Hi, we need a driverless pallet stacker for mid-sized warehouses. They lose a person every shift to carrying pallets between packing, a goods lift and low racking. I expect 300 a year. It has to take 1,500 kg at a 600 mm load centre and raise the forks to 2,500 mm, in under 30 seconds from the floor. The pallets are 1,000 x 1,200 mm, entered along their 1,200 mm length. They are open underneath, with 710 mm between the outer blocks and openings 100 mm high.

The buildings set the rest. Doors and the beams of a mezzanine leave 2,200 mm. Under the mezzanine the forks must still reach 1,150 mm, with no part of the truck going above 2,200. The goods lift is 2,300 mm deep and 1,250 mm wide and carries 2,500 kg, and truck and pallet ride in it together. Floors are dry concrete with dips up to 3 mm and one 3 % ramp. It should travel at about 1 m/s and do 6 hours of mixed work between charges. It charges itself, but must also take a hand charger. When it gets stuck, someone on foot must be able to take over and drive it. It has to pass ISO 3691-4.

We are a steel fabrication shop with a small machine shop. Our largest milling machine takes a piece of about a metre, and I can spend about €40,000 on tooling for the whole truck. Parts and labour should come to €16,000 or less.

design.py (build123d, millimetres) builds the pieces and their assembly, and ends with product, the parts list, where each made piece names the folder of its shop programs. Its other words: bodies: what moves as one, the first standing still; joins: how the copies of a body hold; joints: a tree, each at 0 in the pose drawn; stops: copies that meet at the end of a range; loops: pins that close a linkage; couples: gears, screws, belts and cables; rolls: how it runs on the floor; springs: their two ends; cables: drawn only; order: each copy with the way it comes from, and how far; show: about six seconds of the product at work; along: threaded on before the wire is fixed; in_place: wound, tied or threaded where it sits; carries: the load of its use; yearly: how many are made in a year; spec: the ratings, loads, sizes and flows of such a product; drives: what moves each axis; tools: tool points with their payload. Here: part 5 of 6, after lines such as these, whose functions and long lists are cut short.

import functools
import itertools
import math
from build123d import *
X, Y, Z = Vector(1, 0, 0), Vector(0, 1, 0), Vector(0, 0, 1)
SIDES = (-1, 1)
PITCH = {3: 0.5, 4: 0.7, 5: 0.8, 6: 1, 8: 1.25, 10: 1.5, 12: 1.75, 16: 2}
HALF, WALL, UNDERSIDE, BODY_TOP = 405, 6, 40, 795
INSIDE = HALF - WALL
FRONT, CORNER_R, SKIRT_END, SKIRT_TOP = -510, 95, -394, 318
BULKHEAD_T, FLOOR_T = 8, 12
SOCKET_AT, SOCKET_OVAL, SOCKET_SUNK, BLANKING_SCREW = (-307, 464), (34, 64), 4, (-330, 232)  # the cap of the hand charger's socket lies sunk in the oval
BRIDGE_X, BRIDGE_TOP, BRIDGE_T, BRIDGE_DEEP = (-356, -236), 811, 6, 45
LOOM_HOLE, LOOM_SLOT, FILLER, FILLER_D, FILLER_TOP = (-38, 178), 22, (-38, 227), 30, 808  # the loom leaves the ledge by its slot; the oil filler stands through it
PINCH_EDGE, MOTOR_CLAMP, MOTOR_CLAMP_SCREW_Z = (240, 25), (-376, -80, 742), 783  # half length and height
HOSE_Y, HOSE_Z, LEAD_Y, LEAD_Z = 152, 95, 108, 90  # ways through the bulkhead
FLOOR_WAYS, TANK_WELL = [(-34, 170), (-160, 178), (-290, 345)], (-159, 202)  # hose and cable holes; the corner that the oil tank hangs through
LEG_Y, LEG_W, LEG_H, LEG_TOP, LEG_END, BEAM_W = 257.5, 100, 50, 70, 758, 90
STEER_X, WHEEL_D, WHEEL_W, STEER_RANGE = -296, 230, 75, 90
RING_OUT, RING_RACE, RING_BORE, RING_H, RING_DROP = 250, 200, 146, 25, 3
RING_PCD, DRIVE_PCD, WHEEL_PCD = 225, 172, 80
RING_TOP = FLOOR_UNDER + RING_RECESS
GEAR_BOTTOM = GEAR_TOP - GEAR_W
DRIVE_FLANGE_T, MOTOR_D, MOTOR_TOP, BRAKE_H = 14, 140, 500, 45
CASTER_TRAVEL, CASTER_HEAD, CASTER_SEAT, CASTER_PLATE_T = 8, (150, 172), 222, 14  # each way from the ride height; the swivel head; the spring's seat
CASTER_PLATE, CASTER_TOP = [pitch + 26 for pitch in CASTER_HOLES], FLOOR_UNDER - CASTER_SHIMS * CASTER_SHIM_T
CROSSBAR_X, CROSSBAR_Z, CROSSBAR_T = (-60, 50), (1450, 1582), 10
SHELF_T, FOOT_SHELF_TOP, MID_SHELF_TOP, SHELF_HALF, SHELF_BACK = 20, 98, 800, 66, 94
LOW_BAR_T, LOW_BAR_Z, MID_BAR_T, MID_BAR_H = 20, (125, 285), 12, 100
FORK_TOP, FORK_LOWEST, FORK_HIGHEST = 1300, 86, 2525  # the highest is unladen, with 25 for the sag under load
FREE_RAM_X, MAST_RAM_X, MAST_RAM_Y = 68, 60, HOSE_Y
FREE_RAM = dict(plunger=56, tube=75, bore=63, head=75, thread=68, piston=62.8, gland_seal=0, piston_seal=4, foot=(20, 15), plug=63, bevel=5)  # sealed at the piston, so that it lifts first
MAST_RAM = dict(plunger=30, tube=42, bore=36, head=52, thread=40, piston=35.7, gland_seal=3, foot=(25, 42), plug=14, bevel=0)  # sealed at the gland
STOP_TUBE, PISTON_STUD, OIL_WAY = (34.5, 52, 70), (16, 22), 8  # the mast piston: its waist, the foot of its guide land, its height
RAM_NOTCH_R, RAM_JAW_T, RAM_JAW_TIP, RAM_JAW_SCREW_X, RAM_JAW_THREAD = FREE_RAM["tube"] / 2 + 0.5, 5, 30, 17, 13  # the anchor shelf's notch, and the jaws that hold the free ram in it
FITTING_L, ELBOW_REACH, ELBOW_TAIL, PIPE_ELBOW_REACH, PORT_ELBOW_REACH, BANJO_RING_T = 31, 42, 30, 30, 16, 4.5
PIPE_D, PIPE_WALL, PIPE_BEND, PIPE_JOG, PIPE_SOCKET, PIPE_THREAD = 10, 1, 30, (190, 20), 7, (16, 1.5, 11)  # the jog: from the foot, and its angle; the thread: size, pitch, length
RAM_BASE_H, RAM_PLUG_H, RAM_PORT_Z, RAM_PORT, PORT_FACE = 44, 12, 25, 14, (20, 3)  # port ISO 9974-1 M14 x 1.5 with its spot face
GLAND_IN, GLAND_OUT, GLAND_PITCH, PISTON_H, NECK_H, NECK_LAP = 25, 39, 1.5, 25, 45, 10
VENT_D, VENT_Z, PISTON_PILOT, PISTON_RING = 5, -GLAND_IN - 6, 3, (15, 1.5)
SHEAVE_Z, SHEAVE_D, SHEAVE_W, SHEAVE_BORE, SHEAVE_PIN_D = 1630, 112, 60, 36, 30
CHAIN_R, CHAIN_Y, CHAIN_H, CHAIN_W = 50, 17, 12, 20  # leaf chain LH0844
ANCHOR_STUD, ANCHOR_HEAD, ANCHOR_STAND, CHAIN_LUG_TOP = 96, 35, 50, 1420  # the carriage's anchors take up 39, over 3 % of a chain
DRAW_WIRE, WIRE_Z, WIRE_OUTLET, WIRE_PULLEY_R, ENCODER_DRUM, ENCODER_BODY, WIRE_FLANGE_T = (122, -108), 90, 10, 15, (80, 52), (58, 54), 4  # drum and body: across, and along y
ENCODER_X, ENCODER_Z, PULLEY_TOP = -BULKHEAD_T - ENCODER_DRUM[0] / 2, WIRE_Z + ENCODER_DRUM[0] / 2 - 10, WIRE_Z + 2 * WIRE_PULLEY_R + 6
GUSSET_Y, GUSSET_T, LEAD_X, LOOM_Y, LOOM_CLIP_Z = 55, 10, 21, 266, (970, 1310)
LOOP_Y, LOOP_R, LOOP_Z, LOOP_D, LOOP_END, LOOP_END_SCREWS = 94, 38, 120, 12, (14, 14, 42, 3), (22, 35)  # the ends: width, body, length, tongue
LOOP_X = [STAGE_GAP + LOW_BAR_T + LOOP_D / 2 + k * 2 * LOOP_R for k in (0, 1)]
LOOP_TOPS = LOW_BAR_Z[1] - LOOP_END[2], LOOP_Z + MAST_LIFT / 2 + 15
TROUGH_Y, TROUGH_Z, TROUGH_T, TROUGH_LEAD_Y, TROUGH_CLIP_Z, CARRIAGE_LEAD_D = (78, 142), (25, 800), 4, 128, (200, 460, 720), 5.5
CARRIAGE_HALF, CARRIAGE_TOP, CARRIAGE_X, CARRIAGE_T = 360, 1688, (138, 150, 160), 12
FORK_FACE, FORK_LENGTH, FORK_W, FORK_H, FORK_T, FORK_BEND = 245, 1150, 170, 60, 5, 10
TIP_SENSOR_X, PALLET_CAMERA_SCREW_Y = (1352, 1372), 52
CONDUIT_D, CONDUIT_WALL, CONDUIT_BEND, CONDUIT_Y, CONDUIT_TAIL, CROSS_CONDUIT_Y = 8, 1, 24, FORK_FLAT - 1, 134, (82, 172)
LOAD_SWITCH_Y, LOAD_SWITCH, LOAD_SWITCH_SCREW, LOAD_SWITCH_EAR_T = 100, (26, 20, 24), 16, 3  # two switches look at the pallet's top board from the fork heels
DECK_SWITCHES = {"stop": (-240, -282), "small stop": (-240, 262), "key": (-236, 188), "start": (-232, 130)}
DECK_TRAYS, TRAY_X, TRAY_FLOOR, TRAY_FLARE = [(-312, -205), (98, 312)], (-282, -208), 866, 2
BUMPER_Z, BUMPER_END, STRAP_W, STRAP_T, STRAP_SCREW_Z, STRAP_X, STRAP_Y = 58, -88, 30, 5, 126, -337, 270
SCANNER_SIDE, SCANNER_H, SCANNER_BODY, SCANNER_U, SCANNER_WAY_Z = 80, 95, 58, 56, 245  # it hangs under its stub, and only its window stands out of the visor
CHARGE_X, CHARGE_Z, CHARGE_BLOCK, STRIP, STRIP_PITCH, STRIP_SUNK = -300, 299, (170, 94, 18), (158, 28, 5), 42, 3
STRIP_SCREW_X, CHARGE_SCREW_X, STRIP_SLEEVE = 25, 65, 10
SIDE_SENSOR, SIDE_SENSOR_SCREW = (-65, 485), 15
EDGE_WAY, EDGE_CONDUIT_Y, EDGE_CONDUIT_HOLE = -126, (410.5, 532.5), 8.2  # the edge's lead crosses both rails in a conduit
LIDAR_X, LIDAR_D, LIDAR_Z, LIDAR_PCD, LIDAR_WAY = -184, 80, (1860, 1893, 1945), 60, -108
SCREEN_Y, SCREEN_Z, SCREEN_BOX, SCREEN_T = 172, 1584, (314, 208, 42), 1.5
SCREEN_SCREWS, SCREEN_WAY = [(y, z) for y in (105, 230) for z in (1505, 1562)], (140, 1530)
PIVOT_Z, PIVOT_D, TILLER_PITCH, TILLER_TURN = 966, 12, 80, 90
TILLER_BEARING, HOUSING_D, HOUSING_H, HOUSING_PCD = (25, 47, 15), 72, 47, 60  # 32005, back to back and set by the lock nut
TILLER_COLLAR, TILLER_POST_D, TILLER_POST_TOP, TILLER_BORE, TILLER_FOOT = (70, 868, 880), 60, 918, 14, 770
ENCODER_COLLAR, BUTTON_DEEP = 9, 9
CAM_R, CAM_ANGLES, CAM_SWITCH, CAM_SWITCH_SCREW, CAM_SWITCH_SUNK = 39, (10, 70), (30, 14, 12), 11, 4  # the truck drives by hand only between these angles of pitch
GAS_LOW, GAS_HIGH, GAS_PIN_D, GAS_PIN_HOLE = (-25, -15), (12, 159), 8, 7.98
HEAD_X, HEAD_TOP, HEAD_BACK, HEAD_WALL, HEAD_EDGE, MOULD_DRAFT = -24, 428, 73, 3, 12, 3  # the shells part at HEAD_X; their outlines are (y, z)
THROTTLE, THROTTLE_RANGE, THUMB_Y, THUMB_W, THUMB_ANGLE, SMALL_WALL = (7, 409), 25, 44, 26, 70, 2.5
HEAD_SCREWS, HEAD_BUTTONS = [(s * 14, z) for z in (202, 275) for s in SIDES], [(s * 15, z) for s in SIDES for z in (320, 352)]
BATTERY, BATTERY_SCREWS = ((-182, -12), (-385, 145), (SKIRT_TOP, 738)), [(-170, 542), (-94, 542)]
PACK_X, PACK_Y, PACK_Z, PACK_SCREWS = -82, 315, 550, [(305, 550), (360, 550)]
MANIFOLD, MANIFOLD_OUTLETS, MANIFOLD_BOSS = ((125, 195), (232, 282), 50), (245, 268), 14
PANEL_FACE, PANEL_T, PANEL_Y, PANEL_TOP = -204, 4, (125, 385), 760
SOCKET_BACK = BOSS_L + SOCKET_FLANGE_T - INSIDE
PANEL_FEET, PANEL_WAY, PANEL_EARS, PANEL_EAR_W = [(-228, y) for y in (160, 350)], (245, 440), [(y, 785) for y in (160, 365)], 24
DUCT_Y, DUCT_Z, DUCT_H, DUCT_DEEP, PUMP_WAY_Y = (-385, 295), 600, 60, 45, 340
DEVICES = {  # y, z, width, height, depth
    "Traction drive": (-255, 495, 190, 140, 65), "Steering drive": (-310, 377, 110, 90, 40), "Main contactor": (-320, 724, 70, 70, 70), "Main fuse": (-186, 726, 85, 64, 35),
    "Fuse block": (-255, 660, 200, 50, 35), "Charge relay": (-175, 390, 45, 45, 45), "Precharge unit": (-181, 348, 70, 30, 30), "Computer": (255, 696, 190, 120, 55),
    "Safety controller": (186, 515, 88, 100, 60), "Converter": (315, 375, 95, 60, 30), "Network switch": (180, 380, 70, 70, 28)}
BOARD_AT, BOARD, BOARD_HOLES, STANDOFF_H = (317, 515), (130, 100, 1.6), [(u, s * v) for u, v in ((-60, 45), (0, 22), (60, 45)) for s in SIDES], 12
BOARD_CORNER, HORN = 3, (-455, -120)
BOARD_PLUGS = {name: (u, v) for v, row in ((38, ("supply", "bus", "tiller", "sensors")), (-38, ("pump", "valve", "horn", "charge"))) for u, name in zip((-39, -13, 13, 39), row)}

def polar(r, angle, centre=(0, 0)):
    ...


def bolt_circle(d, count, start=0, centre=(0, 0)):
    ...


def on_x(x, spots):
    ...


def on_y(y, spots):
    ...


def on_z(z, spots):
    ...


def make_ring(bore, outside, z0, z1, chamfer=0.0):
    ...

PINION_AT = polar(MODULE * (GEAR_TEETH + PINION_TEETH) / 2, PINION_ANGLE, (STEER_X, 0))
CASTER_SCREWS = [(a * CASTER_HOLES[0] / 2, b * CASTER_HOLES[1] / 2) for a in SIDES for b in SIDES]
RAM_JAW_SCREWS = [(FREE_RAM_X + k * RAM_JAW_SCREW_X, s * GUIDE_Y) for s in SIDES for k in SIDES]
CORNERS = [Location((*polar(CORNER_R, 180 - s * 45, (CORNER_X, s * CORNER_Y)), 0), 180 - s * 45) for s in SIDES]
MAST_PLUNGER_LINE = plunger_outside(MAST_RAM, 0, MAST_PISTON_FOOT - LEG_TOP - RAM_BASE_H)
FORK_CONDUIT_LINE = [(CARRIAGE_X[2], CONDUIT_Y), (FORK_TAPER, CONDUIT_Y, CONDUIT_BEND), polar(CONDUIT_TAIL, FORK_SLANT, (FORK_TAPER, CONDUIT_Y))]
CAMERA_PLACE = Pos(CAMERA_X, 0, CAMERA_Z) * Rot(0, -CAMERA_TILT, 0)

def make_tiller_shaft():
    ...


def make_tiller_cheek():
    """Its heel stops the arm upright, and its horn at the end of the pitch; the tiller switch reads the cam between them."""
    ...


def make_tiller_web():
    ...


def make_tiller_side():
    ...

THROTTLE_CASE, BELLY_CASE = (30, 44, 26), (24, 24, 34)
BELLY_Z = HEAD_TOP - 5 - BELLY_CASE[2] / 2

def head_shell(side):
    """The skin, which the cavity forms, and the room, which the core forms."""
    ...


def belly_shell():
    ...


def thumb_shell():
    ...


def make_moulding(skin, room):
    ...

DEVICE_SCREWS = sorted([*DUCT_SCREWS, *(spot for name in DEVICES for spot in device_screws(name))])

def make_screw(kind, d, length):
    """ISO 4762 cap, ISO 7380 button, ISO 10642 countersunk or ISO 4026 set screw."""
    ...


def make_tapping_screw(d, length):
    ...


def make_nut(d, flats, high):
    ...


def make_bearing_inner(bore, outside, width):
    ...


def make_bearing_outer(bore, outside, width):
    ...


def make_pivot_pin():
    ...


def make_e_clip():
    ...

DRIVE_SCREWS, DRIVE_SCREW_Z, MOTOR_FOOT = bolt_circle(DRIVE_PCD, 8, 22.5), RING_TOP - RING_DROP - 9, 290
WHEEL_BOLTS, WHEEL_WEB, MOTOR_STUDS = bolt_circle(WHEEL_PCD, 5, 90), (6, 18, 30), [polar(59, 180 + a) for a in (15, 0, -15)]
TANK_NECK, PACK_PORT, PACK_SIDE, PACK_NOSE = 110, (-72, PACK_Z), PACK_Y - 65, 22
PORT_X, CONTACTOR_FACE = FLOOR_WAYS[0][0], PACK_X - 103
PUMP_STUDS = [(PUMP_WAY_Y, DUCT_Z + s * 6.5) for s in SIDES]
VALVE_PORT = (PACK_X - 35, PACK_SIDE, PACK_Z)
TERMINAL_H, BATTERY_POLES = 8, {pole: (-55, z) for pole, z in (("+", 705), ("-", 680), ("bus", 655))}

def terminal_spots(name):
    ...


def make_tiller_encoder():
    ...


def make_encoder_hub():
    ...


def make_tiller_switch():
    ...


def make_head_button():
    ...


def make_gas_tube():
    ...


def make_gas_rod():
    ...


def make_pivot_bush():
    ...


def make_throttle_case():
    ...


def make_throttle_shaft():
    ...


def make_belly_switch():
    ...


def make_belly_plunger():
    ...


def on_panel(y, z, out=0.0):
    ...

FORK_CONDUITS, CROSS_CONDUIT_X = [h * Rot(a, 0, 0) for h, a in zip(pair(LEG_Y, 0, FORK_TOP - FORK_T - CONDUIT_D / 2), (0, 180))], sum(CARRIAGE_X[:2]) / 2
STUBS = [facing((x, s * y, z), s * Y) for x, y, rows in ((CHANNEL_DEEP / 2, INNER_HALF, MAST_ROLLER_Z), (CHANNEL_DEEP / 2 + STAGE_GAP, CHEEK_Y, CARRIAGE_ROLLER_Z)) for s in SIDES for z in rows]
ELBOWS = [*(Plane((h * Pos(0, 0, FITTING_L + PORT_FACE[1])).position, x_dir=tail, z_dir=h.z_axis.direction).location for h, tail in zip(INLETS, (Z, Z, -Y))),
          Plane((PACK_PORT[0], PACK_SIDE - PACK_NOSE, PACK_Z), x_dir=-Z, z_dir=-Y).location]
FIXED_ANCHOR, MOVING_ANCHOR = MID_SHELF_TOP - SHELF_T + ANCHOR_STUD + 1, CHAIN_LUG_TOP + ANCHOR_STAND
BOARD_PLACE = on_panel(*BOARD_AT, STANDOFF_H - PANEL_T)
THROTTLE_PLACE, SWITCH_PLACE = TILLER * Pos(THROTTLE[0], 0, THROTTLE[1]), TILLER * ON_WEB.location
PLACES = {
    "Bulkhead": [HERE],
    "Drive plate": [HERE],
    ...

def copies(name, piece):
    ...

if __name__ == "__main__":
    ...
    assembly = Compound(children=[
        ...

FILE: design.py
        *copies("Tiller bearing inner", make_bearing_inner(*TILLER_BEARING)),  # Tiller bearing inner
        *copies("Tiller bearing outer", make_bearing_outer(*TILLER_BEARING)),  # Tiller bearing outer
        *copies("Tiller shaft", make_tiller_shaft()),  # Tiller shaft
        *copies("Tiller lock nut", make_ring(25, 38, -7, 0, 0.5)),  # Tiller lock nut
        *copies("Tiller encoder", make_tiller_encoder()),  # Tiller encoder
        *copies("Tiller encoder hub", make_encoder_hub()),  # Tiller encoder hub
        *copies("Hub set screw, thread lock", make_screw("ISO4026", 4, 6)),  # Hub set screw, thread lock
        *copies("Housing screw, thread lock", make_screw("ISO4762", 5, 20)),  # Housing screw, thread lock
        *copies("Tiller cheek", make_tiller_cheek()),  # Tiller cheek
        *copies("Pivot bush", make_pivot_bush()),  # Pivot bush
        *copies("Tiller web", make_tiller_web()),  # Tiller web
        *copies("Tiller side", make_tiller_side()),  # Tiller side
        *copies("Tiller switch", make_tiller_switch()),  # Tiller switch
        *copies("Tiller switch screw", make_screw("ISO4762", 3, 12)),  # Tiller switch screw
        *copies("Pivot pin", make_pivot_pin()),  # Pivot pin
        *copies("Pivot clip", make_e_clip()),  # Pivot clip
        *copies("Gas spring tube", make_gas_tube()),  # Gas spring tube
        *copies("Gas spring rod", make_gas_rod()),  # Gas spring rod
        *copies("Lower gas pin", make_ring(0, GAS_PIN_D, 0, 50, 0.4)),  # Lower gas pin
        *copies("Upper gas pin", make_ring(0, GAS_PIN_D, 0, 60, 0.4)),  # Upper gas pin
        *copies("Front head shell", make_moulding(*head_shell(-1))),  # Front head shell
        *copies("Back head shell", make_moulding(*head_shell(1))),  # Back head shell
        *copies("Head screw", make_screw("ISO4762", 5, 10)),  # Head screw
        *copies("Shell screw", make_tapping_screw(4.2, 13)),  # Shell screw
        *copies("Throttle screw", make_tapping_screw(2.9, 38)),  # Throttle screw
        *copies("Belly screw", make_tapping_screw(2.9, 38)),  # Belly screw
        *copies("Head button", make_head_button()),  # Head button
        *copies("Head button nut", make_nut(12, 14, 2)),  # Head button nut
        *copies("Throttle sensor", make_throttle_case()),  # Throttle sensor
        *copies("Throttle shaft", make_throttle_shaft()),  # Throttle shaft
        *copies("Thumb lever", make_moulding(*thumb_shell())),  # Thumb lever
        *copies("Belly switch", make_belly_switch()),  # Belly switch
        *copies("Belly plunger", make_belly_plunger()),  # Belly plunger
        *copies("Belly pad", make_moulding(*belly_shell())),  # Belly pad
        *copies("Lever screw", make_screw("ISO7380", 3, 10)),  # Lever screw
        *copies("Pad screw", make_screw("ISO7380", 3, 10)),  # Pad screw
    ])


# ---------------------------------------------------------------- The product
S235, S355, DC01, ALLOY, FREE_CUTTING, SHEET_ALUMINIUM = "mild steel S235", "structural steel S355", "steel DC01", "alloy steel 42CrMo4", "free-cutting steel 11SMnPb30", "aluminium 5052-H32"
NYLON, BLACK, RED = "PA6-GF30", "#1a1a1b paint", "#e3101e plastic"
TRACTION = "AGV drive unit: servo motor 24 V 1500 W 5.7 N m 2500 rpm, helical-bevel gearbox 30:1, brake 16 N m, encoder"
STEERING = "steering servo gearmotor 24 V 400 W 1.27 N m 3000 rpm, planetary gearbox 40:1, absolute encoder"
SLEWING, ROLLER = "sealed four-point slewing bearing 146 x 250 x 28", "sealed mast roller bearing 35 x 99.4 x 20, crowned"
TAPER_BEARING = "taper roller bearing 32005, 25 x 47 x 15, with sealing ring"
DRIVE_WHEEL, CASTER = "polyurethane drive wheel 230 x 75", "sprung swivel caster 100 x 40, 700 N at ride height, 40 N/mm, 16 travel"
POWER_PACK = "hydraulic power unit: pump motor 24 V 2200 W with suppressed contactor, 8.5 L/min, check valve, 160 bar relief, 6 L tank"
LIDAR, MONITOR = "navigation lidar 60 m, 24 V 6 W, Ethernet", "touch monitor 13.3 inch, 24 V 10 W"
SCANNER = "safety laser scanner 80 x 80 x 95, PL d, 24 V 6 W, two OSSD outputs, switched fields (warning 20 m, stop 5 m), Ethernet"
TILLER_ENCODER, GAS_SPRING = "absolute hollow-shaft encoder 20 mm, 24 V 1 W", "gas spring 8/18, 350 N, with eyes"
THROTTLE_UNIT, BELLY_UNIT = "spring-centred Hall throttle switch, 5 V", "spring-return plunger switch, two NC and one NO contact, 24 V 1 A"


def made(folder, material, finish, **more):
    return {"folder": folder, "material": material, "finish": finish, **more}


def unit(name, finish, grams, material=None, **more):
    return {"bought": name, "finish": finish, "grams": grams, **({"material": material} if material else {}), **more}


def fastener(name, finish=None):
    return {"bought": name, **({"finish": finish} if finish else {})}


def thread(male, d, pitch, z0, z1):
    return {"male": male, "d": d, "pitch": pitch, "from": [0, 0, z0], "to": [0, 0, z1]}


def tapped(d, spots, way, depth, pitch=None):
    return [{"male": False, "d": d, "pitch": pitch or PITCH[d], "from": list(spot), "to": list(Vector(spot) + way * depth)} for spot in spots]


def gland_thread(ram, male):
    return [thread(male, ram["thread"], GLAND_PITCH, -4, -GLAND_IN - 2 * (not male))]


def pipe_thread(reach):
    d, pitch, long = PIPE_THREAD
    return {**tapped(d, [(ELBOW_TAIL, 0, reach)], -X, long, pitch)[0], "male": True}


def each(*names):
    """The copies of these pieces; a name with a number stands for itself."""
    return [copy for n in names for copy in ([f"{n}-{k + 1}" for k in range(len(PLACES[n]))] if n in PLACES else [n])]


def some(name, *numbers):
    return [f"{name}-{k}" for k in numbers]


def joined(how, a, b):
    """Joins the copies of a to those of b, shared out evenly in their order."""
    a, b = (each(n) if isinstance(n, str) else n for n in (a, b))
    count = max(len(a), len(b))
    return [[a[k * len(a) // count], b[k * len(b) // count], how] for k in range(count)]


def welds(piece, *others):
    return [join for other in others for join in joined("weld", piece, other)]


def put(way, travel, *names):
    return {"put": [c for n in names for c in (each(n) if isinstance(n, str) else n)], "from": list(way), "travel": travel}


def one_by_one(way, travel, *names):
    return [put(way, travel, n) for n in names]


def singly(way, travel, *names):
    return one_by_one(way, travel, *each(*names))


def from_sides(travel, name, way=Y):
    """The first half of the copies comes from -way, the second from +way."""
    names = each(name) if isinstance(name, str) else name
    return [put(-way, travel, names[:len(names) // 2]), put(way, travel, names[len(names) // 2:])]


def led(name, *path):
    return {"put": each(name), "path": [list(move) for move in path]}


def group(name, *steps):
    return {"group": name, "steps": [{"put": each(*s.split(", "))} if isinstance(s, str) else s for s in steps]}


def hinge(name, on, moves, at, axis, **more):
    return {"name": name, "type": "hinge", "on": on, "moves": moves, "at": list(at.position), "axis": list(axis), **more}


def slide(name, on, moves, at, axis, **more):
    return {**hinge(name, on, moves, at, axis, **more), "type": "slide"}


def free_ram_steps():
    return [group("free barrel", "Free ram base", put(Z, 20, "Free barrel")),
            group("free plunger", "Free plunger", *one_by_one(-Z, 25, "Free piston O ring", "Free piston", "Free piston seal"), put(-Z, 40, "Piston screw, thread lock")),
            group("free gland", "Free gland", put(Z, 15, "Free wiper")),
            group("free ram", "@free barrel", put(Z, 1300, "@free plunger"), put(Z, 800, "@free gland"), put(-X, 10, "Vent filter"))]

def mast_ram_steps(k):
    """The gland goes on the plunger before the piston does."""
    part = lambda name: f"{name}-{k}"
    return [group(f"mast barrel {k}", part("Mast barrel"), put(-Z, 20, part("Barrel neck")), put(Z, 20, part("Barrel cap"))),
            group(f"mast gland {k}", part("Mast gland"), put(-Z, 15, part("Mast wiper")), *one_by_one(Z, 45, part("Mast rod seal"), part("Mast O ring"))),
            group(f"mast plunger {k}", part("Mast ram base"), put(Z, 20, part("Mast plunger")), put(Z, 1330, f"@mast gland {k}"), put(Z, 30, part("Mast piston"))),
            group(f"mast ram {k}", f"@mast barrel {k}", put(-Z, 1350, f"@mast plunger {k}"), put(-Y, 60, f"Ram collar-{2 * k - 1}"), put(Y, 60, f"Ram collar-{2 * k}"))]


def rocker_parts(k):
    """The copies that swing with the k-th rocker."""
    share = lambda name, count: each(name)[count * (k - 1):count * k]
    return [*share("Rocker link", 2), *share("Wheel pin", 2), f"Wheel pin-{4 + k}", *share("Wheel shim", 4), *share("Rocker washer", 2),
            *share("Wheel bearing inner", 4), *share("Wheel spacer", 2), *share("Wheel set screw, thread lock", 6)]


PANELS = {-1: "Power panel", 1: "Control panel"}


def panel_nuts(side):
    return [f"Device nut-{k}" for k, (y, _) in enumerate(DEVICE_SCREWS, 1) if y * side > 0]


def roller_steps(numbers):
    return [step for k in numbers for way in [STUBS[k - 1].z_axis.direction] for step in (put(way, 25, f"Roller inner ring-{k}", f"Mast roller-{k}"), put(way, 5, f"Pad shim-{k}"), put(way, 15, f"Thrust pad-{k}"))]


# ---------------------------------------------------------------- Chains, hoses and leads
BEND, HOSE_BEND = 3.6, 75  # a lead's radius in diameters; that of EN 857 1SC DN6 hose, which also runs straight for 45 at each end
WIRING_X, LANES = -298, itertools.cycle([(PANEL_FACE - 14 - 6 * j, DUCT_Z - 15 + 6 * k) for j in range(4) for k in range(6)])  # the plane in front of the terminals; places in the duct
RED_LEAD, BLACK_LEAD, GREY_LEAD, ORANGE_LEAD = "red rubber", "black rubber", "grey rubber", "orange rubber"


def cable(d, finish, *route, bend=None):
    """Runs through rounded corners; a body's name puts the corners after it on that body."""
    body, bodies, corners, through = "chassis", [], [], []
    for item in route:
        if isinstance(item, str):
            body = item
        else:
            bodies.append(body)
            corners.append(Vector(item))
    runs = [b - a for a, b in zip(corners, corners[1:])]
    slopes = [0, *(math.tan(math.radians(a.get_angle(b)) / 2) for a, b in zip(runs, runs[1:])), 0]
    room = [run.length / max(slopes[k] + slopes[k + 1], 0.01) - 0.2 for k, run in enumerate(runs)]
    for k, (body, corner, slope) in enumerate(zip(bodies, corners, slopes)):
        before, after, r = runs[max(k - 1, 0)].normalized(), runs[min(k, len(runs) - 1)].normalized(), min(bend or BEND * d, *room[max(k - 1, 0):k + 1])
        crown = (corner + (after - before).normalized() * r * (math.hypot(1, slope) - 1), (before + after).normalized()) if slope > 0.5 else None
        marks = [(corner - before * r * slope, before), crown, (corner + after * r * slope, after) if slope > 0.01 else None]
        through += [[body, [round(v, 2) for v in mark[0]], [round(v, 3) for v in mark[1]]] for mark in marks if mark]
    return {"d": d, "finish": finish, "through": through}


def terminal(name, key):
    if name == "IO board":
        return (BOARD_PLACE * Pos(*BOARD_PLUGS[key], BOARD[2])).position
    if name == "Battery":
        return Vector(BATTERY[0][0] - 22, *BATTERY_POLES[key])
    return (on_panel(*DEVICES[name][:2]) * Pos(*terminal_spots(name)[key], DEVICES[name][4] + TERMINAL_H)).position


def into(name, key, x=WIRING_X):
    """From a plane in front of the panels into a terminal."""
    end = terminal(name, key)
    return [(x, end.Y, end.Z), tuple(end)]


def out_of(name, key, x=WIRING_X):
    return into(name, key, x)[::-1]


def link(d, finish, x, start, end):
    """A short lead between neighbours."""
    return cable(d, finish, *out_of(*start, x), *into(*end, x))


def ducted(d, finish, coming, going):
    """The two runs end and begin in front of the panels; between them the lead lies in the wiring duct."""
    (x, z), ends = next(LANES), [(spot[0], min(max(spot[1], DUCT_Y[0] + 8), DUCT_Y[1] - 8)) for spot in (coming[-1], going[0])]
    return cable(d, finish, *coming, (*ends[0], z), (x, ends[0][1], z), (x, ends[1][1], z), (*ends[1], z), *going)


def through_panel(k, name, key, x=WIRING_X):
    """From behind the control panel, through its window, to a terminal."""
    y, z = polar(10, 45 * k, PANEL_WAY) if k else PANEL_WAY
    return [(-175, y, z), (x, y, z), *into(name, key, x)]


def through_ledge(dx, dy):
    x, y = LOOM_HOLE[0] + dx, LOOM_HOLE[1] + dy
    return [(x, y, 690 - dy), (-175, y, 690 - dy)]


def down_the_mast(k):
    """From under the crossbar, along the far channel and through the ledge."""
    side = 7 * (k - 1)
    return [(-5, LOOM_Y + side, 1360), (-5, LOOM_Y + side, 930), (LOOM_HOLE[0], LOOM_HOLE[1] + side, 850), *through_ledge(0, side)]


def through_floor(dx, dy):
    """From under the drive plate up behind the control panel."""
    x, y = FLOOR_WAYS[1][0] + dx, FLOOR_WAYS[1][1] + dy
    return [(-100, y - 60, 200), (x, y, 235), (x, y, 370)]


def from_deck(name, aside=0):
    """From a deck switch round the back of the bridge."""
    a, b = DECK_SWITCHES[name][0], DECK_SWITCHES[name][1] + aside
    return [(a, b, TRAY_FLOOR - 36), (a, b, BRIDGE_TOP + 4), (a + 36, b, BRIDGE_TOP + 4), (-218, b, 763), (WIRING_X, b, 763)]


def to_motor(d, finish, key, place, end):
    """Through the clamp on the bridge, then in a slack loop to the drive unit."""
    x, y, z = Vector(MOTOR_CLAMP) + Vector(place[0], 0, place[1])
    return cable(d, finish, *out_of("Traction drive", key, x), (x, y - 70, z), (x, 45, z), "drive unit", (STEER_X + end[0], end[1], 640), (STEER_X + end[0], *end[1:]))


def to_pump(finish, key, k):
    (y, z), x, start = PUMP_STUDS[k], PANEL_FACE - DUCT_DEEP + 10, out_of("Fuse block", key, -292)
    return cable(12, finish, *start, (-292, start[0][1] + 75, z), (x, start[0][1] + 145, z), (x, y, z), (CONTACTOR_FACE - 6, y, z))


def hose(*route):
    return cable(11, BLACK_LEAD, *route, bend=HOSE_BEND)


def tail(elbow, on=0):
    """The end of an elbow's ferrule, or a point further on."""
    return (elbow * Pos(ELBOW_TAIL + on, 0, ELBOW_REACH)).position


def hanging_loop():
    """From the trough's bracket down round the loop and up to the low bar's. It is 870 long, and at full lift still hangs 15 below the trough's."""
    (near, far), low = LOOP_X, LOOP_Z - LOOP_R
    return [(far, LOOP_Y, LOOP_TOPS[1]), (far, LOOP_Y, low), (near, LOOP_Y, low), "inner mast", (near, LOOP_Y, LOOP_TOPS[0])]


def over_sheave(y):
    """Up from the anchor shelf and down to the carriage."""
    turns = [(polar(CHAIN_R, a, (FREE_RAM_X, SHEAVE_Z)), polar(1, a - 90)) for a in (180, 135, 90, 45, 0)]
    return [["free ram", [round(x, 2), y, round(z, 2)], [round(u, 3), 0, round(w, 3)]] for (x, z), (u, w) in turns]


def carriage_lead():
    """Ten cores, made for energy chains: up the trough, through the loop, up the inner mast and over the sheave."""
    (near, far), top, d = LOOP_X, TROUGH_Z[1] + 20, CARRIAGE_LEAD_D
    runs = [cable(d, BLACK_LEAD, *through_panel(4, "Safety controller", "carriage")[::-1], *through_floor(5, 4)[::-1], (-100, LEAD_Y, LEAD_Z - 6), (far - 30, LEAD_Y, LEAD_Z - 6), (far, TROUGH_LEAD_Y, LEAD_Z + 25),
                  (far, TROUGH_LEAD_Y, top), (far, LOOP_Y, top), (far, LOOP_Y, LOOP_TOPS[1] + LOOP_END[1])),
            cable(d, BLACK_LEAD, *hanging_loop(), bend=LOOP_R),
            cable(d, BLACK_LEAD, "inner mast", (near, LOOP_Y, LOW_BAR_Z[1]), (near, LOOP_Y, 330), (LEAD_X, 40, 450), (LEAD_X, 0, 620), (LEAD_X, 0, MID_SHELF_TOP + 60)),
            {"through": over_sheave(0)},
            cable(d, BLACK_LEAD, "carriage", (DROP_X, 0, CHAIN_LUG_TOP + 40), (DROP_X, 0, 1370), (133, 0, 1335), (133, 0, FORK_TOP))]
    return {**runs[0], "through": [point for run in runs for point in run["through"]]}


def in_tiller(*corners):
    return [(STEER_X + x, y, PIVOT_Z + z) for x, y, z in corners]


def down_the_tiller(x, y):
    """Round the pitch pin and down the hollow shaft, whose bore passes the leads' M8 plugs."""
    return [*in_tiller((38 + x, y, 40)), "tiller post", *in_tiller((30 + x, y, -8), (x, y, -34)), (STEER_X + x, y, 860), "chassis", (STEER_X + x, y, 745 - y), (WIRING_X - 10, 110, 735 - y)]


def from_corner(side, k):
    """One of a scanner's two leads, up through the drive plate."""
    place, (x, y) = CORNERS[side > 0] * Pos(0, 5 * k - 2.5, SCANNER_WAY_Z), (FLOOR_WAYS[2][0] - 6, FLOOR_WAYS[2][1] + 5 * k) if side > 0 else (CHARGE_X - 40, -388 + 5 * k)
    return [*((place * Pos(u, 0)).position for u in (SCANNER_U - SCANNER_SIDE / 2, -30)), (x, y, SCANNER_WAY_Z), (x, y, 345)]


def from_side_sensor(s):
    x, z = SIDE_SENSOR
    return [(x, s * HALF, z), (x, s * 392, z), (x, s * 392, 450), (WIRING_X + 20 * (s < 0), s * 392, 450)]


def from_socket(rise, run):
    x, z = SOCKET_AT
    return [(x, SOCKET_BACK, z + rise), (x, SOCKET_BACK + run, z + rise)]


def to_tip(s):
    """From the pallet camera through the conduits under the carriage and in the fork."""
    low, place, z = FORK_TOP - CONDUIT_D / 2, FORK_CONDUITS[s > 0], FORK_TOP - FORK_T - CONDUIT_D / 2
    heel, bend, end = ((place * Pos(*corner[:2])).position for corner in FORK_CONDUIT_LINE)
    beside = end + (end - bend).normalized() * 18
    return cable(4, BLACK_LEAD, "carriage", (CROSS_CONDUIT_X, s * 44, low - 12), (CROSS_CONDUIT_X, s * 58, low - 12), (CROSS_CONDUIT_X, s * (CROSS_CONDUIT_Y[0] - 6), low),
                 (CROSS_CONDUIT_X, s * (CROSS_CONDUIT_Y[1] + 1), low), (CROSS_CONDUIT_X, heel.Y, z), bend, beside, (beside.X, s * (LEG_Y - 11), z - 4))


def to_load_switch(s):
    x, z = CARRIAGE_X[2] + LOAD_SWITCH[0] / 2, FORK_TOP - 28
    return cable(3, BLACK_LEAD, "carriage", (x, s * LOAD_SWITCH_Y, FORK_TOP), (x, s * LOAD_SWITCH_Y, z), (CARRIAGE_X[1], s * 60, z), (CARRIAGE_X[1], s * 44, z))


RUN_X, DROP_X, THROTTLE_FOOT = FREE_RAM_X - CHAIN_R, FREE_RAM_X + CHAIN_R, THROTTLE[1] - THROTTLE_CASE[2] / 2
OUTLET_Y, BELLY_FOOT, SAFETY = MANIFOLD[0][0] - MANIFOLD_BOSS, BELLY_Z - BELLY_CASE[2] / 2, "Safety controller"
CHAINS = [{"d": CHAIN_H, "finish": "blackened steel", "through": [["inner mast", [RUN_X, y, FIXED_ANCHOR + ANCHOR_HEAD], [0, 0, 1]], *over_sheave(y),
                                                                   ["carriage", [DROP_X, y, MOVING_ANCHOR + ANCHOR_HEAD], [0, 0, -1]]]} for y in (-CHAIN_Y, CHAIN_Y)]
ENERGY_CHAIN = cable(LOOP_D, "black plastic", *hanging_loop(), bend=LOOP_R)
HOSES = [  # none of them flexes
    hose(tail(ELBOWS[3]), tail(ELBOWS[3], 60), (*FLOOR_WAYS[0], 356), (*FLOOR_WAYS[0], MANIFOLD[1][1] + MANIFOLD_BOSS)),
    hose((PORT_X, OUTLET_Y, MANIFOLD_OUTLETS[0]), (PORT_X, -12, MANIFOLD_OUTLETS[0]), (PORT_X, -12, HOSE_Z), tail(ELBOWS[2])),
    hose((PORT_X, OUTLET_Y, MANIFOLD_OUTLETS[1]), (PORT_X, -HOSE_Y, MANIFOLD_OUTLETS[1]), tail(ELBOWS[1])),
]
POWER_LEADS = [  # 16 across is 70 mm2, 12 is 35 mm2, 10 is 25 mm2 and 7 is 10 mm2
    link(16, RED_LEAD, -305, ("Battery", "+"), ("Main fuse", "battery")),
    link(16, RED_LEAD, -340, ("Main fuse", "contactor"), ("Main contactor", "in")),
    link(16, RED_LEAD, -358, ("Main contactor", "out"), ("Fuse block", "in +")),
    link(16, BLACK_LEAD, -308, ("Battery", "-"), ("Fuse block", "in -")),
    link(12, RED_LEAD, -334, ("Fuse block", "traction +"), ("Traction drive", "+")),
    link(12, BLACK_LEAD, -321, ("Fuse block", "traction -"), ("Traction drive", "-")),
    to_pump(RED_LEAD, "pump +", 1), to_pump(BLACK_LEAD, "pump -", 0),
    link(7, RED_LEAD, -314, ("Fuse block", "steering +"), ("Steering drive", "+")),
    link(7, BLACK_LEAD, -288, ("Fuse block", "steering -"), ("Steering drive", "-")),
    *(to_motor(10, ORANGE_LEAD, key, polar(6.5, 120 * k), (*MOTOR_STUDS[k], MOTOR_TOP + 15)) for k, key in enumerate("UVW")),
    to_motor(6, GREY_LEAD, "encoder and brake", polar(10.5, 60), (0, 0, MOTOR_TOP + BRAKE_H + 30)),
    cable(8, ORANGE_LEAD, *out_of("Steering drive", "motor", -308), (-308, -170, DUCT_Z + 15), (-228, -150, DUCT_Z + 15), (-228, PINION_AT[1], DUCT_Z + 15), (*PINION_AT, DUCT_Z + 15), (*PINION_AT, SKIRT_TOP + 240)),
    cable(10, RED_LEAD, (CHARGE_X - STRIP_SCREW_X, 15 - HALF, CHARGE_Z + STRIP_PITCH / 2), (CHARGE_X - STRIP_SCREW_X, -350, 336), *into("Charge relay", "strip", CHARGE_X - STRIP_SCREW_X)),
    link(10, RED_LEAD, -346, ("Charge relay", "fuse"), ("Main fuse", "charge")),
    cable(10, BLACK_LEAD, (CHARGE_X + STRIP_SCREW_X, 15 - HALF, CHARGE_Z - STRIP_PITCH / 2), (CHARGE_X + STRIP_SCREW_X, -358, CHARGE_Z - STRIP_PITCH / 2), (CHARGE_X + STRIP_SCREW_X, -358, 380),
          (CHARGE_X + STRIP_SCREW_X, -360, 560), *into("Fuse block", "charge -", -300)),
    cable(7, RED_LEAD, *from_socket(18, 30), *into("Main fuse", "socket", -372)),
    cable(7, BLACK_LEAD, *from_socket(-18, 45), (-345, -340, 560), *into("Fuse block", "charge -", -345)),
    link(4, RED_LEAD, -360, ("Main fuse", "precharge"), ("Precharge unit", "in")),
    link(4, RED_LEAD, -366, ("Precharge unit", "out"), ("Fuse block", "precharge +")),
]
CONTROL_LEADS = [
    ducted(4, RED_LEAD, out_of("Main fuse", "key"), from_deck("key", -5)[::-1]),
    ducted(4, RED_LEAD, from_deck("key", 5), into("Converter", "+")),
    ducted(4, BLACK_LEAD, out_of("Fuse block", "control -"), into("Converter", "-")),
    link(5, GREY_LEAD, -290, ("Converter", "computer"), ("Computer", "supply")),
    link(5, GREY_LEAD, -265, ("Converter", "switch"), ("Network switch", "supply")),
    link(5, GREY_LEAD, -292, ("Converter", "safety"), (SAFETY, "supply")),
    link(5, GREY_LEAD, -272, ("Converter", "board"), ("IO board", "supply")),
    link(5, GREY_LEAD, -286, ("Computer", "board"), ("IO board", "bus")),
    link(5, GREY_LEAD, -304, ("Computer", "safety"), (SAFETY, "computer")),
    link(5, GREY_LEAD, -310, ("Computer", "switch"), ("Network switch", "computer")),
    link(5, GREY_LEAD, -291, (SAFETY, "network"), ("Network switch", "carriage")),
    ducted(5, GREY_LEAD, out_of("Computer", "drives"), into("Traction drive", "computer")),
    link(5, GREY_LEAD, -296, ("Traction drive", "steering drive"), ("Steering drive", "traction drive")),
    ducted(4, GREY_LEAD, out_of("Battery", "bus", -266), into("Traction drive", "battery")),
    cable(4, GREY_LEAD, (STEER_X, 20, TILLER_FOOT + ENCODER_COLLAR), (STEER_X, 20, 757), (STEER_X, 110, 757), *into("Computer", "tiller encoder")),
    ducted(4, GREY_LEAD, [(HORN[0] + 38, HORN[1], SKIRT_TOP + 50), (WIRING_X, HORN[1], SKIRT_TOP + 50)], into("IO board", "horn")),
    ducted(4, GREY_LEAD, out_of("Charge relay", "release"), into("IO board", "charge")),
    link(4, BLACK_LEAD, -284, ("Charge relay", "-"), ("Fuse block", "control -")),
    ducted(4, GREY_LEAD, out_of("Converter", "drives"), into("Traction drive", "key")),
    link(4, GREY_LEAD, -304, ("Traction drive", "key"), ("Steering drive", "key")),
    ducted(3, GREY_LEAD, from_side_sensor(-1), into("IO board", "sensors")),
    cable(3, GREY_LEAD, *from_side_sensor(1), *into("IO board", "sensors")),
    cable(4, GREY_LEAD, *from_corner(1, 1), *into("Network switch", "left scanner")),
    ducted(4, GREY_LEAD, from_corner(-1, 1), into("Network switch", "right scanner")),
    cable(6, GREY_LEAD, (LIDAR_X + 54, 0, LIDAR_Z[0] + 16), (LIDAR_WAY, 0, LIDAR_Z[0] + 16), (LIDAR_WAY, 0, 1776), (-34, -4, 1776), (-34, -4, 1430), *down_the_mast(0), *through_panel(5, "Network switch", "lidar", -272)),
    cable(6, GREY_LEAD, (CAMERA_PLACE * Pos(30, 0, 20)).position, (LIDAR_X, 0, 1838), (LIDAR_X, 0, 1790), (-34, 6, 1768), (-34, 6, 1440), *down_the_mast(1), *through_panel(6, "Network switch", "camera", -280)),
    cable(6, GREY_LEAD, (CROSSBAR_X[0] - SCREEN_T, *SCREEN_WAY), (-28, *SCREEN_WAY), (-28, SCREEN_WAY[0], 1430), *down_the_mast(2), *through_panel(8, "Computer", "screen")),
    cable(1, "steel", (WIRE_OUTLET, DRAW_WIRE[1], WIRE_Z), (BEAM_W, DRAW_WIRE[1], WIRE_Z)),
    {"d": 1, "finish": "steel", "through": [["chassis", [*DRAW_WIRE, PULLEY_TOP], [0, 0, 1]], ["carriage", [*DRAW_WIRE, CHAIN_LUG_TOP - SHELF_T - 4], [0, 0, 1]]]},
    cable(6, BLACK_LEAD, "tiller", *in_tiller((THROTTLE[0], 0, THROTTLE_FOOT), (THROTTLE[0], 0, 330), (12, 0, 270), (29, 0, 159)), *down_the_tiller(2, 0), *into("IO board", "tiller", WIRING_X - 10)),
    cable(2, BLACK_LEAD, "tiller", *in_tiller((HEAD_X, 0, BELLY_FOOT), (HEAD_X, 0, 350), (3.2, 0, 350), (3.2, 0, THROTTLE_FOOT))),
    *(cable(2, BLACK_LEAD, "tiller", *in_tiller((HEAD_X + HEAD_BACK - BUTTON_DEEP, y, z), (x, y, z), (x, y / 3, 374), (x, y / 3, THROTTLE_FOOT))) for y, z in HEAD_BUTTONS for x in [10.5 if z > 330 else 3.5]),
]
SAFETY_LEADS = [
    ducted(4, GREY_LEAD, from_deck("stop"), into(SAFETY, "stop")),
    cable(4, GREY_LEAD, *from_deck("small stop"), *into(SAFETY, "small stop")),
    cable(4, GREY_LEAD, *from_deck("start"), *into(SAFETY, "start")),
    cable(4, GREY_LEAD, *from_deck("key"), *into(SAFETY, "mode")),
    cable(4, BLACK_LEAD, (EDGE_WAY, EDGE_CONDUIT_Y[1] + 1, BUMPER_Z), (EDGE_WAY, 365, BUMPER_Z), (EDGE_WAY, 365, 200), (-284, 340, 200), (-284, 340, 345), *into(SAFETY, "bumper", -316)),
    cable(3, BLACK_LEAD, (-BULKHEAD_T, LOOM_HOLE[1], BODY_TOP + 16), (LOOM_HOLE[0] + 8, LOOM_HOLE[1], BODY_TOP + 16), *through_ledge(8, 0), *through_panel(3, SAFETY, "pinch edge")),
    cable(4, GREY_LEAD, *from_corner(1, 0), *into(SAFETY, "left scanner", -322)),
    ducted(4, GREY_LEAD, from_corner(-1, 0), into(SAFETY, "right scanner")),
    cable(3, BLACK_LEAD, "tiller", *in_tiller((HEAD_X, -6, BELLY_FOOT), (HEAD_X, -6, 340), (12, -6, 270), (29, -6, 159)), *down_the_tiller(-2, -3.5), *into(SAFETY, "belly", WIRING_X - 10)),
    cable(3, BLACK_LEAD, "tiller", *((SWITCH_PLACE * Pos(u, 0, CAM_SWITCH[2] / 2)).position for u in (CAM_SWITCH[0] / 2, 75)), *in_tiller((36, -2, 80)), *down_the_tiller(-2, 3.5), *into(SAFETY, "tiller", WIRING_X - 10)),
    cable(4, GREY_LEAD, (ENCODER_X - ENCODER_BODY[0] / 2, -42, ENCODER_Z), (-100, -42, ENCODER_Z), *through_floor(-5, -4), *through_panel(7, SAFETY, "height")),
    cable(4, GREY_LEAD, (*FLOOR_WAYS[0], MANIFOLD[1][0] - 54), (*FLOOR_WAYS[0], 150), *through_floor(4, -6), *through_panel(0, SAFETY, "pressure")),
    carriage_lead(),
    *(lead(s) for lead in (to_tip, to_load_switch) for s in SIDES),
    *(ducted(4, GREY_LEAD, out_of(SAFETY, key), into(name, "safety")) for key, name in (("traction drive", "Traction drive"), ("steering drive", "Steering drive"))),
    ducted(4, GREY_LEAD, out_of(SAFETY, "contactor"), into("Main contactor", "coil")),
    ducted(4, GREY_LEAD, out_of(SAFETY, "precharge"), into("Precharge unit", "coil")),
    ducted(3, GREY_LEAD, from_socket(0, 16), into(SAFETY, "charger")),
    *(link(4, GREY_LEAD, x, ("IO board", key), (SAFETY, key + " in")) for key, x in (("pump", -288), ("valve", -304))),
    cable(4, GREY_LEAD, (CONTACTOR_FACE + 10, PUMP_WAY_Y - 32, 625), (-175, PANEL_WAY[0] + 20, 625), *through_panel(1, SAFETY, "pump")),
    cable(4, GREY_LEAD, (PACK_X - 35, PACK_SIDE - 68, PACK_Z), (PACK_X - 35, 162, PACK_Z), (-175, 162, PACK_Z - 30), *through_panel(2, SAFETY, "valve")),
]
# Rails: 24 V from the battery through the 355 A fuse and the 400 A contactor to the fuse block, in 70 mm2: 230 A with all three motors at work, 390 A at their peaks.
#   From it, each on its own fuse and pair: the pump contactor (130 A; 160 A fuse, 35 mm2), the traction drive (80 A, 200 A peak; 125 A fuse, 35 mm2) and the steering drive
#   (20 A, 60 A peak; 40 A fuse, 10 mm2). 24 V 12 A through the 15 A control fuse and the key to the converter, whose 24 V 10 A feed the computer, network switch, safety controller,
#   I/O board and both drives' logic; 5 V 0.3 A on the I/O board for the throttle.
# Precharge: a 5 A fuse, a relay and 10 Ohm bridge the contactor. They fill the drives' 13 mF at 2.6 A, to within 1 V of the battery in 0.5 s.
# Charging goes to the battery's side of the contactor, so it works with the key off, after a stop, and on a pack whose BMS has cut off: the strips through the charge relay
#   (100 A; 125 A fuse, 25 mm2), whose coil the dock's own voltage feeds, and the hand charger's socket directly (50 A; 63 A fuse, 10 mm2).
# Traction motor (three 25 mm2 cores), brake and encoder: traction drive, orange and grey loops over the steering axis. Steering motor and encoder: steering drive, orange lead.
# Pump contactor and lowering valve: I/O board outputs, in series with the safety controller's. Horn, and the charge relay's release before the truck leaves its dock: I/O board outputs.
# Throttle, head buttons, the belly switch's NO contact (it backs the truck off) and side sensors: I/O board inputs.
# Tiller encoder, battery, drives, I/O board and safety controller: CAN of the computer. Screen: computer. Lidar, both cameras and both scanners: network switch.
#   The carriage's lead brings a core from each fork tip sensor and load switch to the safety controller, and the pallet camera's Ethernet on through its second port.
# Safety controller, an input each: both stop buttons, start, the key's mode, bumper edge, pinch edge, both scanners, belly switch, tiller switch, fork tip sensors, load switches,
#   fork height, oil pressure, the socket's pilot, and the drives' speed and steering angle. It works the precharge relay, the main contactor, both drives' safe torque off, the brake,
#   the pump and the lowering valve:
#   stop buttons, bumper edge: everything off until start is pressed; start closes the precharge relay, and the contactor only once the drives report the battery's voltage less 1 V;
#   charging: the contactor stays open, and a plug in the socket keeps it so;
#   automatic: it picks the scanners' fields from speed, angle and the computer's docking request; a warning field slows the truck, and a stop field halts it until clear;
#   forks first, docking, or with the forks over 500: 0.3 m/s at most, and a fork tip sensor halts travel that way;
#   manual: fields muted, 0.5 m/s at most, and travel only while the tiller switch sees its cam; the belly switch cuts travel toward the operator;
#   pallet: both load switches must see it within 15 of the fork face before it is lifted; if one loses it while it is carried, travel and lift stop;
#   overload: every load is weighed at rest, with the pump stopped, after its first 50 of lift. Over 118 bar in the free lift (1,500 kg gives 103, and 113 with all friction),
#     or 140 bar in the mast's stage (123 and 134), it can only be set down again; the fork height picks the limit. While the pump runs, only the 160 bar relief limits the pressure;
#   lowering stops if the valve is open and the height hasn't fallen for 0.3 s (the forks rest on something, and the chains would go slack), or if the pinch edge is pressed.
CABLES = [*CHAINS, ENERGY_CHAIN, *HOSES, *POWER_LEADS, *CONTROL_LEADS, *SAFETY_LEADS]

product = {
    "name": "Autonomous pallet stacker forklift robot",
    "yearly": 300,
    "pieces": {
        "Bulkhead": made("bulkhead", S235, BLACK),
        "Drive plate": made("drive_plate", S235, BLACK),
        "Right side plate": made("right_side_plate", S235, BLACK),
        "Left side plate": made("left_side_plate", S235, BLACK),
        "Skirt": made("skirt", S235, BLACK),
        "Bridge": made("bridge", S235, BLACK),
        "Steering stop": made("steering_stop", S355, BLACK),
        "Hood catch": made("hood_catch", S235, BLACK),
        "Deck post": made("deck_post", S235, BLACK),
        "Panel boss": made("panel_boss", S235, BLACK),
        "Scanner stub": made("scanner_stub", S235, BLACK),
        "Leg": made("leg", S355, BLACK),
        "Base beam": made("base_beam", S355, BLACK),
        "Loop trough": made("loop_trough", S235, BLACK),
        "Wheel cheek": made("wheel_cheek", S355, BLACK),
        "Leg nose": made("leg_nose", S235, BLACK),
        "Outer channel": made("outer_channel", S355, BLACK),
        "Mast crossbar": made("mast_crossbar", S235, BLACK),
        "Mast block": made("mast_block", S235, BLACK),
        "Wheel cover": made("wheel_cover", DC01, BLACK),
        "Wheel cover screw, thread lock": fastener("ISO7380 M5x8", "blackened steel"),
        "Blanking screw, thread lock": fastener("ISO7380 M6x8", "zinc steel"),
        "Ledge": made("ledge", S235, BLACK),
        "Ledge nut": fastener("CLINCH M6"),
        "Ledge screw, thread lock": fastener("ISO7380 M6x16", "blackened steel"),
        "Pinch edge": unit("self-adhesive safety edge switch 8 x 25, 8.2 kOhm", "#303032 rubber", 90, "rubber EPDM"),
        "Load wheel": unit("polyurethane load wheel 74 x 80 on a steel hub, 650 kg", "#2a2a2a plastic", 1080, "steel"),
        "Wheel bearing inner": {"bought": "BEARING 6204"},
        "Wheel bearing outer": {"bought": "BEARING 6204"},
        "Wheel spacer": made("wheel_spacer", FREE_CUTTING, "zinc steel"),
        "Wheel shim": unit("DIN 988 shim ring 20 x 28 x 1", "steel", 2.4, "steel"),
        "Rocker washer": unit("DIN 988 shim ring 20 x 28 x 0.5", "steel", 1.2, "steel"),
        "Wheel pin": made("wheel_pin", ALLOY, "blackened steel"),
        "Wheel set screw, thread lock": fastener("ISO4026 M4x10", "blackened steel"),
        "Rocker link": made("rocker_link", S355, BLACK),
        "Rocker bush": unit("PTFE-lined steel bush 20 x 23 x 10, ISO 3547", "bronze", 8, "steel"),
        "Slewing outer ring": unit(SLEWING, "steel", 3200, "steel", threads=tapped(8, on_z(RING_TOP, bolt_circle(RING_PCD, 8, 22.5)), -Z, RING_H)),
        "Slewing inner ring": unit(SLEWING, "steel", 2800, "steel"),
        "Ring screw, thread lock": fastener("ISO4762 M8x30"),
        "Steering gear": made("steering_gear", ALLOY, "blackened steel"),
        "Traction gearbox": unit(TRACTION, "dark grey paint", 19000, "cast iron", threads=tapped(8, on_z(GEAR_BOTTOM, DRIVE_SCREWS), -Z, DRIVE_FLANGE_T)),
        "Traction motor": unit(TRACTION, "aluminium", 14000, "aluminium"),
        "Traction brake": unit(TRACTION, "blackened steel", 2500, "steel"),
        "Wheel hub": unit(TRACTION, "steel", 2400, "steel", threads=tapped(10, on_z(WHEEL_WEB[1], WHEEL_BOLTS), Z, 14)),
        "Drive screw, thread lock": fastener("ISO4762 M8x50"),
        "Drive wheel": unit(DRIVE_WHEEL, "dark grey paint", 4600, "cast iron"),
        "Drive tyre": unit(DRIVE_WHEEL, "#8a2d1c plastic", 1300, "polyurethane"),
        "Wheel bolt, thread lock": fastener("ISO4762 M10x25"),
        "Steering gearmotor": unit(STEERING, "black paint", 3900, "aluminium"),
        "Steering shaft": unit(STEERING, "steel", 350, "steel", threads=tapped(6, [(0, 0, 0.5)], Z, 17.5)),
        "Gearmotor screw, thread lock": fastener("ISO4762 M6x20"),
        "Pinion key": unit("DIN 6885 parallel key 6 x 6 x 20", "steel", 5, "steel"),
        "Pinion": made("pinion", ALLOY, "blackened steel"),
        "Pinion washer": unit("shaft end washer 6.6 x 30 x 3", "zinc steel", 16, "steel"),
        "Pinion screw, thread lock": fastener("ISO4762 M6x16"),
        "Caster shim": made("caster_shim", DC01, "zinc steel"),
        "Caster top": unit(CASTER, "zinc steel", 2000, "steel", threads=tapped(10, on_z(CASTER_TOP, CASTER_SCREWS), -Z, CASTER_PLATE_T)),
        "Caster spring": unit(CASTER, "steel", 280, "spring steel"),
        "Caster slider": unit(CASTER, "zinc steel", 1250, "steel"),
        "Caster fork": unit(CASTER, "zinc steel", 1500, "steel"),
        "Caster wheel": unit(CASTER, "#8a2d1c plastic", 900, "polyurethane"),
        "Caster screw, thread lock": fastener("ISO4762 M10x35"),
        "Right inner channel": made("right_inner_channel", S355, BLACK),
        "Left inner channel": made("left_inner_channel", S355, BLACK),
        "Top plate": made("top_plate", S355, BLACK),
        "Low bar": made("low_bar", S355, BLACK),
        "Foot shelf": made("foot_shelf", S355, BLACK),
        "Shelf gusset": made("shelf_gusset", S355, BLACK),
        "Middle bar": made("middle_bar", S355, BLACK),
        "Anchor shelf": made("anchor_shelf", S355, BLACK, threads=tapped(12, [(FREE_RAM_X - CHAIN_R, s * CHAIN_Y, MID_SHELF_TOP) for s in SIDES], -Z, SHELF_T)
                             + tapped(6, on_z(MID_SHELF_TOP, RAM_JAW_SCREWS), -Z, RAM_JAW_THREAD)),
        "Roller stub": made("roller_stub", S355, "steel"),
        "Roller inner ring": unit(ROLLER, "steel", 260, "bearing steel"),
        "Mast roller": unit(ROLLER, "steel", 900, "bearing steel"),
        "Pad shim": unit("DIN 988 shim ring 20 x 28 x 1.5", "steel", 3.5, "steel"),

        "Thrust pad": made("thrust_pad", "acetal (POM)", "black plastic"),
        "Free ram base": made("free_ram_base", S355, BLACK),
        "Free barrel": made("free_barrel", S355, BLACK, threads=gland_thread(FREE_RAM, False)),
        "Vent filter": unit("flush sintered bronze breather plug M5", "bronze", 0.5, "bronze", threads=[thread(True, VENT_D, PITCH[VENT_D], 0, -4)]),
        "Free gland": made("free_gland", "cast iron", "blackened steel", threads=gland_thread(FREE_RAM, True)),
        "Free wiper": unit("wiper ring 56 x 64 x 5/8, ISO 6195-A", "black rubber", 5, "rubber NBR"),
        "Free plunger": made("free_plunger", "hardened shaft steel", "blackened steel"),  # its black is a top layer of black chrome, over 25 um of hard chrome
        "Free piston": made("free_piston", "cast iron", "steel"),
        "Mast ram base": made("mast_ram_base", S355, BLACK),
        "Mast barrel": made("mast_barrel", S355, BLACK),
        "Barrel neck": made("barrel_neck", S355, BLACK, threads=gland_thread(MAST_RAM, False)),
        "Barrel cap": made("barrel_cap", S355, BLACK),
        "Mast gland": made("mast_gland", "cast iron", "blackened steel", threads=gland_thread(MAST_RAM, True)),
        "Mast rod seal": unit("polyurethane rod seal 30 x 36 x 7", "#1d4fa0 plastic", 3, "TPU"),
        "Mast wiper": unit("wiper ring 30 x 38 x 5/8, ISO 6195-A", "black rubber", 3, "rubber NBR"),
        "Mast O ring": {"bought": "ORING 37x2", "material": "rubber NBR"},
        "Mast plunger": made("mast_plunger", S355, "chrome", threads=tapped(PISTON_STUD[0], [(0, 0, MAST_PLUNGER_LINE[-1][1])], -Z, PISTON_STUD[1] + 4)),
        "Mast piston": made("mast_piston", "ductile iron", "steel", threads=[thread(True, PISTON_STUD[0], PITCH[PISTON_STUD[0]], -3, -PISTON_STUD[1])]),
        "Ram collar": made("ram_collar", S355, BLACK),
        "Ram collar screw, thread lock": fastener("ISO4762 M8x25", "blackened steel"),
        "Free piston seal": unit("polyurethane piston seal 63 x 55 x 7", "#1d4fa0 plastic", 6, "TPU"),
        "Free piston O ring": {"bought": "ORING 11x2", "material": "rubber NBR"},
        "Bleed plug": unit("DIN 908 screw plug M14 x 1.5 with captive seal", "blackened steel", 18, "steel", threads=[thread(True, RAM_PORT, 1.5, 0, -11)]),
        "Piston screw, thread lock": fastener("ISO4762 M10x30"),
        "Plunger screw, thread lock": fastener("ISO10642 M10x35", "blackened steel"),
        "Ram set screw, thread lock": fastener("ISO4026 M8x16"),
        "Burst valve": unit("hose-burst valve fitting M14 x 1.5 with captive seal, 250 bar", "zinc steel", 55, "steel", threads=[thread(True, RAM_PORT, 1.5, 0, -11), thread(True, RAM_PORT, 1.5, FITTING_L + PORT_FACE[1], 18)]),
        "Hose elbow": unit("long 90 degree swivel hose end M14 x 1.5, DN6, 250 bar", "zinc steel", 60, "steel", threads=[thread(False, RAM_PORT, 1.5, -12, 0)]),
        "Pipe elbow": unit("swivel elbow M14 x 1.5 to ISO 8434-1 10 L, 315 bar", "zinc steel", 75, "steel", threads=[thread(False, RAM_PORT, 1.5, -12, 0), pipe_thread(PIPE_ELBOW_REACH)]),
        "Port elbow": unit("banjo body for M14 to ISO 8434-1 10 L, 250 bar", "blackened steel", 55, "steel", threads=[pipe_thread(PORT_ELBOW_REACH)]),
        "Banjo ring": unit("edge seal ring 14 x 19 x 4.5", "steel", 4, "steel"),
        "Banjo bolt": unit("banjo bolt M14 x 1.5 with captive seal", "blackened steel", 48, "steel", threads=[thread(True, RAM_PORT, 1.5, 0, -11)]),
        "Lift pipe": made("lift_pipe", S235, BLACK),
        "Pipe nut": unit("union nut M16 x 1.5 with captive cutting ring, ISO 8434-1 10 L", "blackened steel", 20, "steel", threads=[thread(False, *PIPE_THREAD[:2], -8, 0)]),
        "Hose tie": unit("cable tie with spacer saddle, 9 wide", "black plastic", 6, "PA6"),
        "Loop end": unit("end bracket with strain relief for energy chain 12 x 14, R38", "black plastic", 4, "PA6"),
        "Loop end screw, thread lock": fastener("ISO10642 M4x8"),
        "Lead clip": unit("self-adhesive cable clip 5", "black plastic", 1, "PA6"),
        "Yoke plate": made("yoke_plate", S355, BLACK),
        "Yoke cheek": made("yoke_cheek", S355, BLACK),
        "Sheave": made("sheave", ALLOY, "blackened steel"),
        "Sheave bush": unit("graphite-plugged bronze bush 30 x 36", "bronze", 160, "bronze"),
        "Sheave pin": made("sheave_pin", "case-hardening steel 16MnCr5", "steel"),
        "Sheave set screw, thread lock": fastener("ISO4026 M6x12", "blackened steel"),
        "Chain keeper": made("chain_keeper", S355, BLACK),
        "Keeper screw, thread lock": fastener("ISO7380 M5x16", "blackened steel"),
        "Guide rod": made("guide_rod", "steel C45", "blackened steel"),
        "Guide rod screw, thread lock": fastener("ISO4762 M8x35"),
        "Chain anchor": unit("leaf chain anchor M12 for LH0844", "blackened steel", 120, "steel", threads=[thread(True, 12, 1.75, 0, -ANCHOR_STUD)]),
        "Anchor nut": fastener("ISO4032 M12", "blackened steel"),
        "Carriage plate": made("carriage_plate", S355, BLACK),
        "Top bar": made("top_bar", S355, BLACK),
        "Bottom bar": made("bottom_bar", S355, BLACK),
        "Carriage cheek": made("carriage_cheek", S355, BLACK),
        "Chain lug": made("chain_lug", S355, BLACK),
        "Shaft lug": made("shaft_lug", S355, BLACK),
        "Carriage conduit": made("carriage_conduit", S235, BLACK),
        "Fork blade": made("fork_blade", S355, BLACK),
        "Fork conduit": made("fork_conduit", S235, BLACK),
        "Fork spar": made("fork_spar", S355, BLACK),
        "Tip splice": made("tip_splice", S355, BLACK),
        "Fork hanger": made("fork_hanger", S355, BLACK),
        "Heel plate": made("heel_plate", S355, BLACK),
        "Heel block": made("heel_block", S355, BLACK),
        "Heel screw, thread lock": fastener("ISO4762 M10x35", "blackened steel"),
        "Heel washer": fastener("ISO7089 M10", "blackened steel"),
        "Cross shaft": made("cross_shaft", ALLOY, "blackened steel"),
        "Shaft collar": made("shaft_collar", FREE_CUTTING, "blackened steel"),
        "Collar screw, thread lock": fastener("ISO4762 M8x25", "blackened steel"),
        "Shaft set screw, thread lock": fastener("ISO4026 M8x16", "blackened steel"),
        "Pallet camera": unit("pallet depth camera IP65, 24 V 5 W, Ethernet, with four wired-through sensor sockets", "black paint", 260, "aluminium"),
        "Pallet camera screw, thread lock": fastener("ISO4762 M5x16"),
        "Fork tip sensor": unit("safety photoelectric sensor 24 V 0.5 W, OSSD output", "black plastic", 20, "PBT", threads=tapped(4, [(x, 0, FORK_TOP - FORK_T) for x in TIP_SENSOR_X], -Z, 9)),
        "Tip sensor screw, thread lock": fastener("ISO10642 M4x12", "blackened steel"),
        "Load switch": unit("photoelectric switch with background suppression, set to 75, 24 V 0.5 W", "black plastic", 20, "PBT"),
        "Load switch screw, thread lock": fastener("ISO4762 M4x8", "blackened steel"),
        "Height encoder": unit("two-channel absolute draw-wire encoder 3 m, 24 V 1 W, CANopen Safety", "black paint", 1100, "aluminium"),
        "Height encoder screw, thread lock": fastener("ISO4762 M6x10"),
        "Wire pulley": unit("enclosed 90 degree deflection pulley 30 for draw wire", "black plastic", 60, "POM"),
        "Wire pulley screw, thread lock": fastener("ISO4762 M6x16"),
        "Wire screw, thread lock": fastener("ISO4762 M6x16"),
        "Pump motor": unit(POWER_PACK, "#22407c paint", 15500, "steel", threads=[*tapped(10, on_x(-BULKHEAD_T, PACK_SCREWS), -X, 22), *tapped(20, [VALVE_PORT], Y, 20, 1.5),
                           *({**nose, "male": True} for nose in tapped(RAM_PORT, on_y(PACK_SIDE - PACK_NOSE, [PACK_PORT]), Y, 14, 1.5))]),
        "Oil tank": unit(POWER_PACK, "#e8e4d4 plastic", 5100, "HDPE"),
        "Lowering valve": unit("proportional lowering cartridge valve M20 x 1.5, 24 V 20 W", "black plastic", 400, "steel", threads=[thread(True, 20, 1.5, 0, -16)]),
        "Pack screw, thread lock": fastener("ISO4762 M10x25", "blackened steel"),
        "Manifold": unit("four-port hydraulic manifold M14 x 1.5, 250 bar", "aluminium", 480, "aluminium", threads=tapped(RAM_PORT, [(*FLOOR_WAYS[0], MANIFOLD[1][0])], Z, 14, 1.5)),
        "Manifold screw, thread lock": fastener("ISO4762 M6x60"),
        "Manifold washer": fastener("ISO7089 M6"),
        "Pressure sensor": unit("two-channel pressure sensor 250 bar, M14 x 1.5, 24 V 1 W", "steel", 90, "stainless steel", threads=[thread(True, RAM_PORT, 1.5, 0, -11)]),
        "Battery": unit("LiFePO4 battery 24 V 180 Ah, 360 A, 540 A peak, with protection BMS that wakes on charge, thermistors and keyed plug", "#33506e paint", 58000, "steel", threads=tapped(8, on_y(-INSIDE, BATTERY_SCREWS), Y, 16)),
        "Battery screw": fastener("ISO7380 M8x20", "blackened steel"),
        "Power panel": made("power_panel", SHEET_ALUMINIUM, "aluminium"),
        "Control panel": made("control_panel", SHEET_ALUMINIUM, "aluminium"),
        "Panel screw, thread lock": fastener("ISO4762 M8x16"),
        "Ear washer": fastener("ISO7089 M6"),
        "Ear screw, thread lock": fastener("ISO4762 M6x16"),
        "Traction drive": unit("servo drive 24 V 80 A, 200 A peak, separate logic supply, CAN, safe torque off, safe speed output", "black paint", 1900),
        "Steering drive": unit("servo drive 24 V 20 A, 60 A peak, separate logic supply, CAN, safe torque off, safe position output", "black paint", 600),
        "Main contactor": unit("DC contactor 24 V 400 A with coil suppressor and mirror contact", "black plastic", 900),
